Subject: Hand valve for our 2 inch process lines

Hello,

We build small process machines and need a hand-operated butterfly valve to shut off water, air or dry powder. No oil or fat is involved. We expect to use 200 a year.

The lines are rated at 10 bar, and the valve must hold that from either side. It sees 0 to 85 °C and hot-water washing, so nothing the product touches may rust. Open, it should leave at least 60% of the tube's bore area free.

The upper end meets an ISO 2852 clamp joint for 2 inch sanitary tube: 50.8 mm outside, 1.65 mm wall, flange 64 mm across. The lower end goes into a sleeve coupling, which needs a plain round end of 60.3 ± 0.2 mm, straight for at least 12 mm. Both pipes are anchored to the frame, so the coupling carries no end thrust.

Space is tight. The valve may be 160 mm long at most. Nothing, including the moving handle, may come further than 60 mm from the pipe's centre line to the sides or back, or 80 mm on the operator's side. One person holds it in place while closing the clamp, so please stay under 3.5 kg.

Operators work it about twenty times a day with one hand. That should take no more than 150 N at full pressure, hot or cold, greased or washed out. The handle lies along the pipe when open, turns clockwise to shut, meets a firm stop at each end and stays where it is left. It must survive a 250 N shove against either stop, applied at its tip.

Our fitters must be able to replace worn seals with ordinary hand tools. Please finish the body and handle in our machine green.

Regards,
Machine design

## Design

**What the valve has to carry**

The tube's bore is 50.8 − 2 × 1.65 = 47.5 mm. A disc that closes it, 48.4 mm across, takes 1,840 mm² × 1 MPa = 1.84 kN at 10 bar, or 0.92 kN per stem. A 250 N shove at the tip of a 52 mm handle is 13 N m; I size the drive and stops for 16 N m.

**Design decisions**

1. **Split the body across the pipe, through the stem axis.** In a one-piece body, a disc with fixed stems, 105.5 mm long, can't get in. The disc and stem would need a joint in the flow, with a crevice. A split along the pipe would need a seal along the whole passage. Split across it, the disc, seat and bearings lie down in one half and the other closes over them. Four bolts make the seal replaceable.

2. **Keep the body short and weld thin ends to it.** A 101 mm bar body over the full 144 mm would weigh about 7 kg. Each half is therefore 25.5 mm thick, with a 3 mm stub of the tube's section for a butt weld. The weld is 18.5 mm from the seat's sealing floor. Above, 40.8 mm of tube leads to the clamp ferrule; the open handle ends 30 mm below the clamp face. Below, a turned coupler carries the 60.3 mm end.

3. **Make both halves alike.** Each holds one dowel, takes the other's, and carries one stop pin. The second half is the first turned over about the stem axis. Both are 304 stainless steel.

4. **Seal in the body, not on the disc.** An O-ring round the disc would be interrupted by the stems. A rubber seat surrounds the passage and both stems. It is EPDM, 70 Shore A, which suits hot water and air without oil. As moulded:
   - Its bore is 47.9 mm, with a ridge at 47.4 mm, so the disc overlaps them by 0.5 and 1.0 mm.
   - Flat pads press 0.5 mm on each disc hub. The ridge blends into them with R16, so the sealing line has no sharp corner.
   - Each end face is squeezed 0.2 mm by the pocket floor, and its bead 0.7 mm.
   - A 12 mm bead in each stem hole grips the 12.9 mm stem.

   The halves meet steel to steel, so the pocket depth sets the squeeze, not the fitter.

5. **Turn disc and stems from one piece of 316.** The disc is 6 mm thick between its hubs. With the support taken at the middle of the long bearing, bending is 0.92 kN × (38.75 − 10.3 mm) = 26 N m; over 290 mm³ that gives 90 MPa, against a yield near 205 MPa. Open, the disc reaches 24.2 mm from the joint and stays inside the body.

6. **Run the stems in bronze.** Stainless steel turning on stainless steel tends to gall. Phosphor bronze sleeves lie in half-round grooves, with collars trapped in notches. The shorter one carries 920 N / (12.9 × 8.05 mm) = 9 MPa.

7. **Accept a short handle.** A 100 mm lever would nearly halve the effort but stand 40 mm outside the side limit when shut. I choose 52 mm, which passes the 50.5 mm body radius slightly. Even at the full 60 mm, a hot seat with its grease washed off would still need about 200 N on bare steel. The disc therefore has a baked PTFE coating wherever it rubs on the seat, which hot water won't wash off.

8. **Hide the stops under the handle.** Two 4 mm hardened pins stand 5 mm out of the body's flat and run in arc slots in the handle's back. They sit 13.5 mm from the stem axis, so each takes 16 N m / (2 × 13.5 mm) = 593 N. Acting 3 mm out, this bends the pin at about 280 MPa, or 570 MPa if one pin touches first and takes it all. Hardened to at least 460 HV, the steel yields well above that.

9. **Drive on two flats.** The stem is 9.92 mm across flats in a 10 mm hole. A 9.92 mm round with a 5 mm hole fits inside that section and sees 89 MPa of shear at 16 N m, against about 118 MPa at yield. The stem ends 0.5 mm below the handle's face, so the screw and washer clamp the handle on the stem's shoulders.

**Making 200 a year**

- **Body halves:** turned from sawn bar, then milled. A casting would still need its joint face, pocket and grooves machined. They are passivated after welding and painted, with fits and wetted faces masked.
- **Upper tube:** parted square from sanitary tube and tumbled.
- **Coupler:** turned from hollow bar.
- **Disc:** sphere and stems turned in one chucking. Each face is milled with its drive flat, so the two are parallel. The disc and its stems, as far as the sleeves, are then sprayed with PTFE and baked; the bearing lengths, flats and thread are masked. The coated parts are cut under size by the coating's thickness, so that it doesn't add to the seat's squeeze.
- **Seat:** compression moulded, with two side pins for the stem holes. The mould parts on the outer band, away from the sealing bore. The ridge is only 0.25 mm high, so it strips off the core.
- **Sleeves:** turned from rod and parted off.
- **Handle:** milled from 6061-T6 flat bar, its drive hole broached, then painted.
- **Bought:** the ISO 2852 weld ferrule, M8 × 65 bolts, nylon-insert nuts, washers, 4 × 14 mm pins, and the M5 handle screw.

**Putting it together**

1. Weld the coupler to one half, and the tube and ferrule to the other. Polish the bore seams, passivate and paint.
2. Press a dowel and a stop pin into each half, 5 mm proud.
3. Grease the seat, feed it over the long stem and stretch it over the short one. Slide on the sleeves.
4. Lay this group in the lower half, collars in their notches. Lower the upper half, so that each half's dowel enters the other.
5. Fit bolts, washers and nuts, tighten crosswise and paint them.
6. Push the handle over the flats and pins. Fit the washer and screw with thread lock, at 2 N m.
7. Work the valve, then test it with water: open, then shut at 11 bar from either side, with the water iced.

**Check against the brief**

| Target | Verdict |
|---|---|
| 10 bar, either side | To be tested. Estimated tight to 14 bar at nominal size, but only 9.5 bar if the seat's sizes are all 0.15 mm the wrong way. Moulded rubber of this size can stray further, so every valve must hold 11 bar, the usual tenth over its rating, from either side with iced water, as cold rubber presses least. Spare seats must pass the same in a test valve. Before release, the ridge must be sized for the tolerance that the moulder can hold. |
| 10 bar, body bolts | Met for strength: 3.2 kN over the 64 mm pocket adds at most 22 MPa to each bolt, a tenth of even class 4.6's 225 MPa proof stress. The tightening torque is still to be set; it must keep the halves shut against this 0.8 kN a bolt and the seat's squeeze. |
| 0 to 85 °C, washing | Met for the materials, with 10 °C to spare at each end: the product touches only stainless steel, EPDM, the seat's silicone grease and the disc's PTFE coating. Seat wear is to be tested. |
| 60% free bore | Met: about 70%. |
| Clamp end | Met: bought to ISO 2852, 64 mm. |
| Plain end | Met: 60.3 mm, which turning holds well within ± 0.2 mm, and straight for 14 mm. |
| Length 160 mm | Met: 144 mm. |
| 60 mm sides and back | Met: under 53 mm with the handle swinging; 50.5 mm at the back. |
| 80 mm in front | Met: 70.3 mm to the screw head. |
| 3.5 kg | Met: about 2.8 kg by volume. |
| 150 N by hand | **Missed** when washed out and hot, or dry, until a trial shows otherwise; the rest is to be tested, as the margin is thin. Estimates for a bare steel disc, with the hand 45 mm out: 80 N greased and cold, 133 N greased and hot, 127 N washed and cold, about 190 N dry and cold, and well over 200 N washed and hot. The disc's PTFE coating is there to lower the washed and dry figures, but I have no measured friction for it on this rubber. A trial at 10 bar with the tightest seat of a batch, hot, dry and degreased, must show 150 N or less, and that the slicker disc still stays where it is left and outlasts dry powder. If it takes more than 150 N, the seat needs a slicker rubber or less squeeze, and its hold at 10 bar must be worked out again. |
| Handle direction and stops | Met: along the pipe when open, clockwise to shut, 90° between stops. Play in the drive leaves the disc about 89°. |
| Stays where left | To be tested; only the rubber's grip holds it. |
| 250 N shove | Met: 13 N m against 16 N m. |
| Seal change by hand | Met: two 13 mm spanners and a screwdriver. |
| Green finish | Met on body and handle. |

The tight seat is my main trade-off: the squeeze that holds 10 bar also costs hand force, so until the coated disc has passed its trial, the seat must be kept greased. A completely dry, hot seat could ask for slightly more than the 16 N m the drive is sized for, so the trial must also measure that torque, and the drive be sized for it before release. The stop-pin holes leave only 2.3 mm of steel to the collar notches, because the slots above must stay within the handle's hub. Two round dowels also demand accurate hole spacing.

The coated disc's trial holds up the release for the operator's hand, and the cold water test does so for the 10 bar.

design.py (build123d, millimetres) builds the pieces and their assembly, and ends with product, the parts list, where each made piece names the folder of its shop programs. Its other words: bodies: what moves as one, the first standing still; joins: how the copies of a body hold; joints: a tree, each at 0 in the pose drawn; holds_by: the pair that keeps a setting, or hand, or load; stops: copies that meet at the end of a range; order: each copy with the way it comes from, and how far; show: about six seconds of the product at work; yearly: how many are made in a year; spec: the ratings, loads, sizes and flows of such a product.

FILE: design.py
"""Manual 2 inch split-body butterfly valve: clamp ferrule above, smooth coupler below."""
from math import degrees, radians, sin, sqrt, tan
from build123d import *

EDGE = 0.3                                    # broken edges

# Tubes: 2 inch sanitary tube, ASTM A270
TUBE_D, TUBE_WALL = 50.8, 1.65
BORE = TUBE_D - 2 * TUBE_WALL

# Body half: stainless under its paint, with the passage and the seat's sealing floor turned in one piece
BODY_D, HALF_T, FLAT_Y = 101, 25.5, 45
FLAT_HALF_W = sqrt((BODY_D / 2) ** 2 - FLAT_Y ** 2)
BOLT_CIRCLE, BOLT_HOLE, BOLTS, BOLT_START = 85, 9, 4, 45
STUB_L, STUB_R = 3, 1                         # butt-weld stub of the tube's section; its seam is polished flush
POCKET_D, POCKET_DEPTH, POCKET_LEAD = 64, 10, 0.8        # seat pocket with its lead-in
KEY_W, KEY_DEPTH = 4, 3                       # ring groove for the seat's lip
GROOVE_D, GROOVE_END = 16, 39                 # half-round groove for the sleeves, blind at the back
NOTCH_W, NOTCH_DEPTH = 4, 9.2                 # notches across the groove for the sleeves' collars
PIN_D, PIN_L, PIN_OUT = 4, 14, 5              # ISO 8734 hardened dowels and stop pins, and how far they stand out
PIN_TIGHT, PIN_SLIP, PIN_HOLE_DEPTH = 3.98, 4.03, 9.5    # reamed holes
DOWEL_X = 41                                  # each half holds one dowel and takes the other's
STOP_R = 13.5                                 # stop pin, from the stem's axis: clear of the notch, under the hub

# Ferrule, bought: short weld ferrule 14WMP, ISO 2852 clamp face for 2 inch tube
FERRULE_Z, FERRULE_L = 82, 12.7               # its face above the body joint
FLANGE_D, FLANGE_RIM, FLANGE_CONE, NECK_R = 64, 2.85, 20, 1.5
GASKET_D, GASKET_DEPTH, GASKET_R, GASKET_WALL = 56.5, 1.6, 1.2, 23    # gasket groove
BEAD_W, BEAD_H, RIPPLES, RIPPLE_TILT = 5, 0.2, 72, 4                  # TIG bead, left on its seam with the tube
UPPER_TUBE_L = FERRULE_Z - FERRULE_L - HALF_T - STUB_L

# Coupler: outside of 2 inch pipe, ASME B36.19, a plain spigot for a sleeve coupling or a socket-weld fitting
COUPLER_Z, COUPLER_D, COUPLER_L, COUPLER_EDGE = 62, 60.3, 15, 0.5     # its end below the body joint
CONE_D, CONE_L = 56.6, 5
WELD_END_Z = COUPLER_Z - HALF_T - STUB_L      # its neck, of the tube's section, reaches the lower stub

# Lever
LEVER_T, LEVER_L, ARM_W, HUB_D, BLEND_R, TIP_R, LEVER_EDGE = 19, 52, 16.5, 34, 12, 1, 0.4
LEVER_Y = FLAT_Y + 1                          # its back stands clear of the paint on the flat
DRIVE_W, DRIVE_L = 10, 13                     # broached hole
SLOT_W, SLOT_DEPTH = 4.6, 5                   # arc slots for the stop pins
TRAVEL, POSE = 90, 3.5
SLOT_START = 90 + degrees((SLOT_W - PIN_D) / 2 / STOP_R)
SLOT_ARC = TRAVEL - 2 * (SLOT_START - 90)

# Disc with its stems; sizes are over the PTFE coating
DISC_D, DISC_T, RIM_R = 48.4, 6, 1.5          # the rim is a zone of a sphere
HUB_Y, RAMP_Y, SCOOP_R = 22.5, 13, 8          # hub faces, and the 45 degree ramps up to them
STEM_D, STEM_FLATS, STEM_EDGE, ROOT_R = 12.9, 9.92, 0.8, 1
LONG_STEM, SHORT_STEM = LEVER_Y + LEVER_T - 0.5, 41                   # from the disc's centre
TAP_DRILL, TAP_DEPTH, TAP_HOLE_DEPTH, TAP_MOUTH = 4.2, 13, 16, 5.6    # M5 for the lever screw

# Seat, 70 Shore A, silicone-greased, drawn free. It all but fills its room and seals on narrow beads and a ridge,
# so that the short lever can work it. Bolted up, its bore closes to about the tube's
SEAT_BORE, BAND_Z = 47.9, 7                   # a band that fills the pocket backs the disc's rim
RIDGE_D, RIDGE_W, PAD_BLEND = 47.4, 2, 16     # the rim shuts on a ridge that blends into the hubs' pads
FACE_SQUEEZE, PAD_SQUEEZE = 0.2, 0.5          # on each pocket floor and each hub of the disc
RIB_R, FACE_RIB_D, FACE_RIB_H = 1, 52, 0.5    # a sealing bead on each end face
STEM_HOLE, STEM_RIB_D, STEM_RIB_Y = 13.2, 12, 25                      # and one in each stem hole
LIP_H, LIP_PLAY, LIP_R = 2.3, 0.2, 0.5        # lips, with room to bulge in the ring grooves

# Bearing sleeves, greased: they lie in the groove and back the seat; their collars are trapped in the notches
SLEEVE_D, SLEEVE_BORE, COLLAR_D, COLLAR_W = 15.95, 13, 18, 3.8
LONG_SLEEVE_L = FLAT_Y + 0.5 - POCKET_D / 2   # it stands proud of the flat and keeps the lever off the paint
COLLAR_Z = (LONG_SLEEVE_L - COLLAR_W) / 2     # in its middle, so that it goes in either way round
SHORT_SLEEVE_L = COLLAR_Z + COLLAR_W
NOTCH_Y = (POCKET_D + LONG_SLEEVE_L) / 2

# Fasteners: M8 bolts with nylon-insert nuts; M5 lever screw
BOLT_D, BOLT_L, HEX_AF, HEAD_H, NUT_HEX_H, NUT_H, CROWN_D = 8, 65, 13, 5.3, 6.8, 9.2, 12.2
WASHER_D, WASHER_BORE, WASHER_T = 15, 8.4, 1.6
CAP_D, CAP_BORE, CAP_T = 22.2, 5.2, 1.6
SCREW_D, SCREW_L, PAN_D, PAN_H = 5, 12, 9.5, 3.7

UP = (Align.CENTER, Align.CENTER, Align.MIN)
DOWN = (Align.CENTER, Align.CENTER, Align.MAX)


def make_body_half():
    """Joint face at z = 0, looking up; the flat toward -y."""
    with BuildPart() as half:
        with BuildSketch():
            Circle(BODY_D / 2)
            split(bisect_by=Plane.XZ.offset(FLAT_Y), keep=Keep.BOTTOM)
        extrude(amount=-HALF_T)
        chamfer(half.edges().filter_by(Plane.XY), EDGE)
        with Locations((0, 0, -HALF_T)):
            Cylinder(TUBE_D / 2, STUB_L, align=DOWN)
        fillet(half.edges(Select.LAST).filter_by(GeomType.CIRCLE).sort_by(Axis.Z)[-1], STUB_R)
        Hole(BORE / 2)
        CounterSinkHole(POCKET_D / 2, POCKET_D / 2 + POCKET_LEAD, POCKET_DEPTH, 90)
        with BuildSketch(Plane.XY.offset(-POCKET_DEPTH)):
            Circle(POCKET_D / 2)
            Circle(POCKET_D / 2 - KEY_W, mode=Mode.SUBTRACT)
        extrude(amount=-KEY_DEPTH, mode=Mode.SUBTRACT)
        with Locations((0, GROOVE_END)):
            Cylinder(GROOVE_D / 2, BODY_D, rotation=(90, 0, 0), align=UP, mode=Mode.SUBTRACT)
            Sphere(GROOVE_D / 2, rotation=(90, 0, 0), mode=Mode.SUBTRACT)
        with BuildSketch(), Locations((0, NOTCH_Y), (0, -NOTCH_Y)):
            SlotCenterToCenter(COLLAR_D, NOTCH_W)
        extrude(amount=-NOTCH_DEPTH, mode=Mode.SUBTRACT)
        with PolarLocations(BOLT_CIRCLE / 2, BOLTS, BOLT_START):
            Hole(BOLT_HOLE / 2)
        with Locations((DOWEL_X, 0)):
            Hole(PIN_TIGHT / 2, PIN_HOLE_DEPTH)
        with Locations((-DOWEL_X, 0)):
            Hole(PIN_SLIP / 2, PIN_HOLE_DEPTH)
        with Locations(Plane.XZ.offset(FLAT_Y)), Locations((0, -STOP_R)):
            Hole(PIN_TIGHT / 2, PIN_HOLE_DEPTH)
    return half.part


def ring(outside, bore, length, edge=0):
    with BuildPart() as part:
        Cylinder(outside / 2, length, align=UP)
        Hole(bore / 2)
        if edge:
            chamfer(part.edges().filter_by(GeomType.CIRCLE), edge)
    return part.part


def make_upper_tube():
    return ring(TUBE_D, BORE, UPPER_TUBE_L)


def weld_bead():
    """Overlapping ripples round the tube, centred on the seam at z = 0."""
    with BuildPart() as bead:
        with PolarLocations(TUBE_D / 2 + BEAD_H, RIPPLES), Locations(Rot(0, 0, RIPPLE_TILT)):
            Cylinder(BEAD_W / 2, TUBE_WALL, rotation=(0, 90, 0), align=DOWN)
        Hole(TUBE_D / 2)
    return bead.part


def make_ferrule():
    """Clamp face at z = 0, weld end below."""
    neck_z = -FLANGE_RIM - (FLANGE_D - TUBE_D) / 2 * tan(radians(FLANGE_CONE))
    with BuildPart() as ferrule:
        with BuildSketch(Plane.XZ) as section:
            Polygon((TUBE_D / 2, -FERRULE_L), (TUBE_D / 2, neck_z), (FLANGE_D / 2, -FLANGE_RIM), (FLANGE_D / 2, 0),
                    (BORE / 2, 0), (BORE / 2, -FERRULE_L), align=None)
            fillet(section.vertices().sort_by_distance((TUBE_D / 2, neck_z))[0], NECK_R)
            chamfer(section.vertices().group_by(Axis.X)[-1], EDGE)
        revolve(axis=Axis.Z)
        with BuildSketch(Plane.XZ) as groove:
            depth = GASKET_DEPTH - GASKET_R + GASKET_R / sin(radians(GASKET_WALL))    # to where the flanks meet
            mouth = depth * tan(radians(GASKET_WALL))
            Polygon((GASKET_D / 2 + mouth, 0), (GASKET_D / 2 - mouth, 0), (GASKET_D / 2, -depth), align=None)
            fillet(groove.vertices().sort_by(Axis.Y)[0], GASKET_R)
        revolve(axis=Axis.Z, mode=Mode.SUBTRACT)
        with Locations((0, 0, -FERRULE_L)):    # the weld's bead is drawn as one with the ferrule
            add(weld_bead())
    return ferrule.part


def make_coupler():
    """Free end at z = 0, weld end above."""
    with BuildPart() as coupler:
        Cylinder(COUPLER_D / 2, COUPLER_L, align=UP)
        chamfer(coupler.edges().filter_by(GeomType.CIRCLE), COUPLER_EDGE)
        with Locations((0, 0, COUPLER_L)):
            Cone(CONE_D / 2, TUBE_D / 2, CONE_L, align=UP)
        Cylinder(TUBE_D / 2, WELD_END_Z, align=UP)
        Hole(BORE / 2)
        chamfer(coupler.faces().sort_by(Axis.Z)[0].inner_wires().edges(), COUPLER_EDGE)
    return coupler.part


def make_disc():
    """Centre at the origin, long stem toward -y, faces toward +x and -x."""
    with BuildPart() as disc:
        with BuildSketch() as section:
            Circle(DISC_D / 2)
            Rectangle(DISC_D, 2 * HUB_Y, mode=Mode.INTERSECT)
            with Locations((0, (SHORT_STEM - LONG_STEM) / 2)):
                Rectangle(STEM_D, SHORT_STEM + LONG_STEM)
            fillet([v for v in section.vertices() if abs(v.X) < STEM_D * 0.6 and abs(v.Y) < DISC_D / 2], ROOT_R)
            chamfer([v for v in section.vertices() if abs(v.Y) > DISC_D / 2], STEM_EDGE)
            split(bisect_by=Plane.YZ)
        revolve(axis=Axis.Y)
        with BuildSketch() as scoops:
            rise = DISC_D / 2
            Polygon((DISC_T / 2, RAMP_Y), (DISC_T / 2, -RAMP_Y), (DISC_T / 2 + rise, -RAMP_Y - rise),
                    (DISC_T / 2 + rise, RAMP_Y + rise), align=None)
            fillet(scoops.vertices().group_by(Axis.X)[0], SCOOP_R)
            mirror(about=Plane.YZ)
        extrude(amount=DISC_D, both=True, mode=Mode.SUBTRACT)
        fillet([e for e in disc.edges(Select.NEW) if abs((e @ 0.5).length - DISC_D / 2) < 0.01], RIM_R)
        with BuildSketch(Plane.XZ.offset(LEVER_Y)):
            Circle(STEM_D)
            Rectangle(STEM_FLATS, 2 * STEM_D, mode=Mode.SUBTRACT)
        extrude(amount=LEVER_T, mode=Mode.SUBTRACT)
        with Locations(Plane.XZ.offset(LONG_STEM)):
            CounterSinkHole(SCREW_D / 2, TAP_MOUTH / 2, TAP_DEPTH, 90)
            Hole(TAP_DRILL / 2, TAP_HOLE_DEPTH)
    return disc.part


def seat_bore(half_length):
    """Round, with two flat pads for the disc's hubs and a ridge for its rim."""
    with BuildPart() as bore:
        for z, d in ((0, RIDGE_D), (RIDGE_W / 2, SEAT_BORE), (half_length, SEAT_BORE)):
            with BuildSketch(Plane.XY.offset(z)) as outline:
                Circle(d / 2)
                Rectangle(POCKET_D, 2 * (HUB_Y - PAD_SQUEEZE), mode=Mode.INTERSECT)
                fillet([v for v in outline.vertices() if abs(v.Y) > 1], PAD_BLEND)
        loft(ruled=True)
        mirror(about=Plane.XY)
    return bore.part


def stem_hole(length):
    """Along z from the seat's centre, narrowed by its sealing bead."""
    with BuildPart() as hole:
        Cylinder(STEM_HOLE / 2, length, align=UP)
        with Locations((0, 0, STEM_RIB_Y)):
            Torus(STEM_RIB_D / 2 + RIB_R, RIB_R, mode=Mode.SUBTRACT)
    return hole.part


def make_seat():
    """Centre at the origin, stem holes along y."""
    face_z, lip_z = POCKET_DEPTH + FACE_SQUEEZE, POCKET_DEPTH + LIP_H
    lip_r = POCKET_D / 2 - KEY_W + LIP_PLAY
    with BuildPart() as seat:
        with BuildSketch(Plane.XZ) as section:
            Polygon((0, 0), (POCKET_D / 2, 0), (POCKET_D / 2, BAND_Z), (POCKET_D / 2 - LIP_PLAY, lip_z), (lip_r, lip_z),
                    (lip_r, face_z), (0, face_z), align=None)
            fillet([v for v in section.vertices() if v.X > 0 and v.Y > BAND_Z], LIP_R)
            with Locations((FACE_RIB_D / 2, face_z + FACE_RIB_H - RIB_R)):
                Circle(RIB_R)
            mirror(about=Plane.XZ)
        revolve(axis=Axis.Z)
        add(seat_bore(lip_z), mode=Mode.SUBTRACT)
        with Locations(Rot(90, 0, 0), Rot(-90, 0, 0)):
            add(stem_hole(POCKET_D), mode=Mode.SUBTRACT)
    return seat.part


def sleeve(length):
    """The end that backs the seat at z = 0."""
    with BuildPart() as part:
        Cylinder(SLEEVE_D / 2, length, align=UP)
        with Locations((0, 0, COLLAR_Z)):
            Cylinder(COLLAR_D / 2, COLLAR_W, align=UP)
        Hole(SLEEVE_BORE / 2)
        ends = part.edges().group_by(Axis.Z)
        chamfer(ends[0] + ends[-1], EDGE)
    return part.part


def make_long_sleeve():
    return sleeve(LONG_SLEEVE_L)


def make_short_sleeve():
    return sleeve(SHORT_SLEEVE_L)


def make_lever():
    """Back at z = 0, arm toward +y."""
    with BuildPart() as lever:
        with BuildSketch() as outline:
            Circle(HUB_D / 2)
            Rectangle(ARM_W, LEVER_L, align=(Align.CENTER, Align.MIN))
            fillet([v for v in outline.vertices() if 1 < v.Y < HUB_D / 2], BLEND_R)
            fillet(outline.vertices().group_by(Axis.Y)[-1], TIP_R)
        extrude(amount=LEVER_T)
        chamfer(lever.edges().filter_by(Plane.XY), LEVER_EDGE)
        with BuildSketch():
            for side in (0, 180):
                with BuildLine() as path:
                    CenterArc((0, 0), STOP_R, SLOT_START + side, SLOT_ARC)
                SlotArc(path.edge(), SLOT_W)
        extrude(amount=SLOT_DEPTH, mode=Mode.SUBTRACT)
        Box(DRIVE_W, DRIVE_L, LEVER_T, align=UP, mode=Mode.SUBTRACT)
    return lever.part


def hexagon(height):
    with BuildPart() as blank:
        Cylinder(HEX_AF / sqrt(3), height, align=UP)
        chamfer(blank.edges().filter_by(GeomType.CIRCLE), 0.8)
        with BuildSketch():
            RegularPolygon(HEX_AF / 2, 6, major_radius=False)
        extrude(amount=height, mode=Mode.INTERSECT)
    return blank.part


def make_bolt():
    with BuildPart() as bolt:
        Cylinder(BOLT_D / 2, BOLT_L, align=DOWN)
        chamfer(bolt.edges().sort_by(Axis.Z)[0], 0.6)
        add(hexagon(HEAD_H))
    return bolt.part


def make_nut():
    # the nylon ring is drawn as one with the crown
    with BuildPart() as nut:
        Cylinder(CROWN_D / 2, NUT_H, align=UP)
        fillet(nut.edges().sort_by(Axis.Z)[-1], 1.5)
        add(hexagon(NUT_HEX_H))
        Hole(BOLT_D / 2)
    return nut.part


def make_washer():
    return ring(WASHER_D, WASHER_BORE, WASHER_T)


def make_lever_washer():
    return ring(CAP_D, CAP_BORE, CAP_T, 0.2)


def make_lever_screw():
    with BuildPart() as screw:
        Cylinder(PAN_D / 2, PAN_H, align=UP)
        fillet(screw.edges().sort_by(Axis.Z)[-1], 2.4)
        Cylinder(SCREW_D / 2, SCREW_L, align=DOWN)
        chamfer(screw.edges().sort_by(Axis.Z)[0], 0.6)
        with BuildSketch(Plane.XY.offset(PAN_H)):    # cross recess H2
            Rectangle(4.8, 1.2, rotation=45)
            Rectangle(4.8, 1.2, rotation=-45)
        extrude(amount=-2.4, taper=8, mode=Mode.SUBTRACT)
    return screw.part


def make_pin():
    with BuildPart() as pin:
        Cylinder(PIN_D / 2, PIN_L, align=UP)
        chamfer(pin.edges().filter_by(GeomType.CIRCLE), 0.5)
    return pin.part


if __name__ == "__main__":
    centre, over, front, back = Pos(0, 0, COUPLER_Z), Rot(0, 180, 0), Rot(90, 0, 0), Rot(-90, 0, 0)
    sides = [centre, centre * over]
    turned = centre * Rot(0, POSE, 0)
    bolt_places = PolarLocations(BOLT_CIRCLE / 2, BOLTS, BOLT_START).locations
    half, pin, washer, bolt, nut = make_body_half(), make_pin(), make_washer(), make_bolt(), make_nut()
    assembly = Compound(children=[
        *[side * half for side in sides],  # Body half
        centre * Pos(0, 0, HALF_T + STUB_L) * make_upper_tube(),  # Upper tube-1
        centre * Pos(0, 0, FERRULE_Z) * make_ferrule(),  # Ferrule-1
        Pos(0, 0, 0) * make_coupler(),  # Coupler-1
        centre * make_seat(),  # Seat-1
        turned * make_disc(),  # Disc-1
        centre * front * Pos(0, 0, POCKET_D / 2) * make_long_sleeve(),  # Long sleeve-1
        centre * back * Pos(0, 0, POCKET_D / 2) * make_short_sleeve(),  # Short sleeve-1
        *[side * Pos(DOWEL_X, 0, PIN_OUT - PIN_L) * pin for side in sides],  # Dowel
        *[side * front * Pos(0, -STOP_R, FLAT_Y + PIN_OUT - PIN_L) * pin for side in sides],  # Stop pin
        *[side * at * Pos(0, 0, -HALF_T - WASHER_T) * washer for side in sides for at in bolt_places],  # Washer
        *[centre * at * over * Pos(0, 0, HALF_T + WASHER_T) * bolt for at in bolt_places],  # Bolt
        *[centre * at * Pos(0, 0, HALF_T + WASHER_T) * nut for at in bolt_places],  # Nut
        turned * front * Pos(0, 0, LEVER_Y) * make_lever(),  # Lever-1
        turned * front * Pos(0, 0, LEVER_Y + LEVER_T) * make_lever_washer(),  # Lever washer-1
        turned * front * Pos(0, 0, LEVER_Y + LEVER_T + CAP_T) * make_lever_screw(),  # Lever screw-1
    ])

GREEN = "#b2c78f paint"
COATING = "#4c504e paint"                     # PTFE, sprayed and baked on the disc as far as the sleeves
HARD_PIN = {"bought": f"hardened dowel pin {PIN_D} m6 x {PIN_L} (ISO 8734, C1)", "material": "stainless steel 420",
            "finish": "stainless steel"}
OPEN, SHUT = -POSE, TRAVEL - POSE
ABOVE, BELOW, FRONT, BACK = [0, 0, 1], [0, 0, -1], [0, -1, 0], [0, 1, 0]


def put(copies, way, travel):
    return {"put": copies, "from": way, "travel": travel}


def four(name, first=1):
    return [f"{name}-{first + i}" for i in range(BOLTS)]


product = {
    "name": "Manual 2 inch butterfly valve",
    "yearly": 200,
    "pieces": {
        "Body half": {"folder": "body_half", "material": "stainless steel 304", "finish": GREEN},
        "Upper tube": {"folder": "upper_tube", "material": "stainless steel 304", "finish": "stainless steel"},
        "Ferrule": {"bought": "short weld ferrule 14WMP, 2 inch clamp end (ISO 2852)", "material": "stainless steel 304",
                    "finish": "stainless steel"},
        "Coupler": {"folder": "coupler", "material": "stainless steel 304", "finish": "stainless steel"},
        "Disc": {"folder": "disc", "material": "stainless steel 316", "finish": COATING},
        "Seat": {"folder": "seat", "material": "rubber EPDM", "finish": "black rubber"},
        "Long sleeve": {"folder": "long_sleeve", "material": "phosphor bronze", "finish": "bronze"},
        "Short sleeve": {"folder": "short_sleeve", "material": "phosphor bronze", "finish": "bronze"},
        "Lever": {"folder": "lever", "material": "aluminium 6061-T6", "finish": GREEN},
        "Dowel": HARD_PIN,
        "Stop pin": HARD_PIN,
        "Bolt": {"bought": f"ISO4017 M{BOLT_D}x{BOLT_L}", "finish": GREEN},
        "Nut": {"bought": f"ISO10511 M{BOLT_D}", "finish": GREEN},
        "Washer": {"bought": "small washer M8, 8.4 x 15 x 1.6 (ISO 7092)", "material": "steel", "finish": GREEN},
        "Lever washer": {"bought": f"fender washer No. 10 x 7/8 inch, {CAP_BORE} x {CAP_D} x {CAP_T}",
                         "material": "stainless steel 304", "finish": "stainless steel"},
        "Lever screw": {"bought": f"ISO7045 M{SCREW_D}x{SCREW_L}", "finish": "stainless steel"},
    },
    "bodies": {"body": ["Body half-1"], "disc": ["Disc-1", "Lever-1", "Lever washer-1", "Lever screw-1"]},
    "joins": [
        # full-penetration TIG butt welds, lined up on a mandrel and purged; then polished inside, pickled and passivated
        ["Coupler-1", "Body half-1", "weld"], ["Upper tube-1", "Body half-2", "weld"], ["Ferrule-1", "Upper tube-1", "weld"],
        # pressed in after welding and painting
        *[[f"{name}-{i}", f"Body half-{i}", "press"] for name in ("Dowel", "Stop pin") for i in (1, 2)],
        # the four bolts draw the halves shut on the seat
        ["Seat-1", "Body half-1", "clamp"], ["Seat-1", "Body half-2", "clamp"],
    ],
    "joints": [{"name": "valve", "type": "hinge", "on": "body", "moves": "disc", "at": [0, 0, COUPLER_Z],
                "axis": BACK, "range": [OPEN, SHUT], "holds_by": ["Seat-1", "Disc-1"]}],
    "stops": [{"joint": "valve", "at": end, "between": ["Lever-1", f"Stop pin-{i}"]}
              for end in (OPEN, SHUT) for i in (1, 2)],

    "order": [
        {"group": "lower half", "steps": [
            {"put": ["Body half-1"]}, put(["Coupler-1"], BELOW, 20),
            put(["Dowel-1"], ABOVE, 15), put(["Stop pin-1"], FRONT, 15)]},
        {"group": "upper half", "steps": [
            {"put": ["Body half-2"]}, put(["Upper tube-1"], ABOVE, 20), put(["Ferrule-1"], ABOVE, 20),
            put(["Dowel-2"], BELOW, 15), put(["Stop pin-2"], FRONT, 15)]},
        {"group": "insert", "steps": [
            {"put": ["Disc-1"]},
            put(["Seat-1"], FRONT, 100),    # fed over the long stem, then pulled oval over the short one
            put(["Long sleeve-1"], FRONT, 40), put(["Short sleeve-1"], BACK, 20)]},
        {"put": ["@lower half"]}, put(["@insert"], ABOVE, 40),
        put(["@upper half"], ABOVE, 40),
        # bolts, nuts and washers are bought plain and painted after tightening
        put(four("Washer"), BELOW, 40), put(four("Bolt"), BELOW, 70),
        put(four("Washer", 5), ABOVE, 20), put(four("Nut"), ABOVE, 20),
        put(["Lever-1"], FRONT, 30), put(["Lever washer-1"], FRONT, 10),
        put(["Lever screw-1"], FRONT, 20),
    ],
    "show": [{"move": {"valve": SHUT}, "seconds": 2}, {"move": {"valve": SHUT}, "seconds": 1},
             {"move": {"valve": OPEN}, "seconds": 2}, {"move": {"valve": 0}, "seconds": 1}],
    "spec": {
        "celsius": [-10, 95],
        "flows": [{"of": "water", "bar": 10, "in": [0, 0, 3], "out": [0, 0, COUPLER_Z + FERRULE_Z - 3],
                   "open": {"valve": OPEN}, "shut": {"valve": SHUT}}],
        "loads": [{"in": "Upper tube-1", "bar": 10}, {"in": "Coupler-1", "bar": 10},
                  {"joint": "valve", "newton_metres": 16}],    # the most that the drive and its stops must bear
    },
}
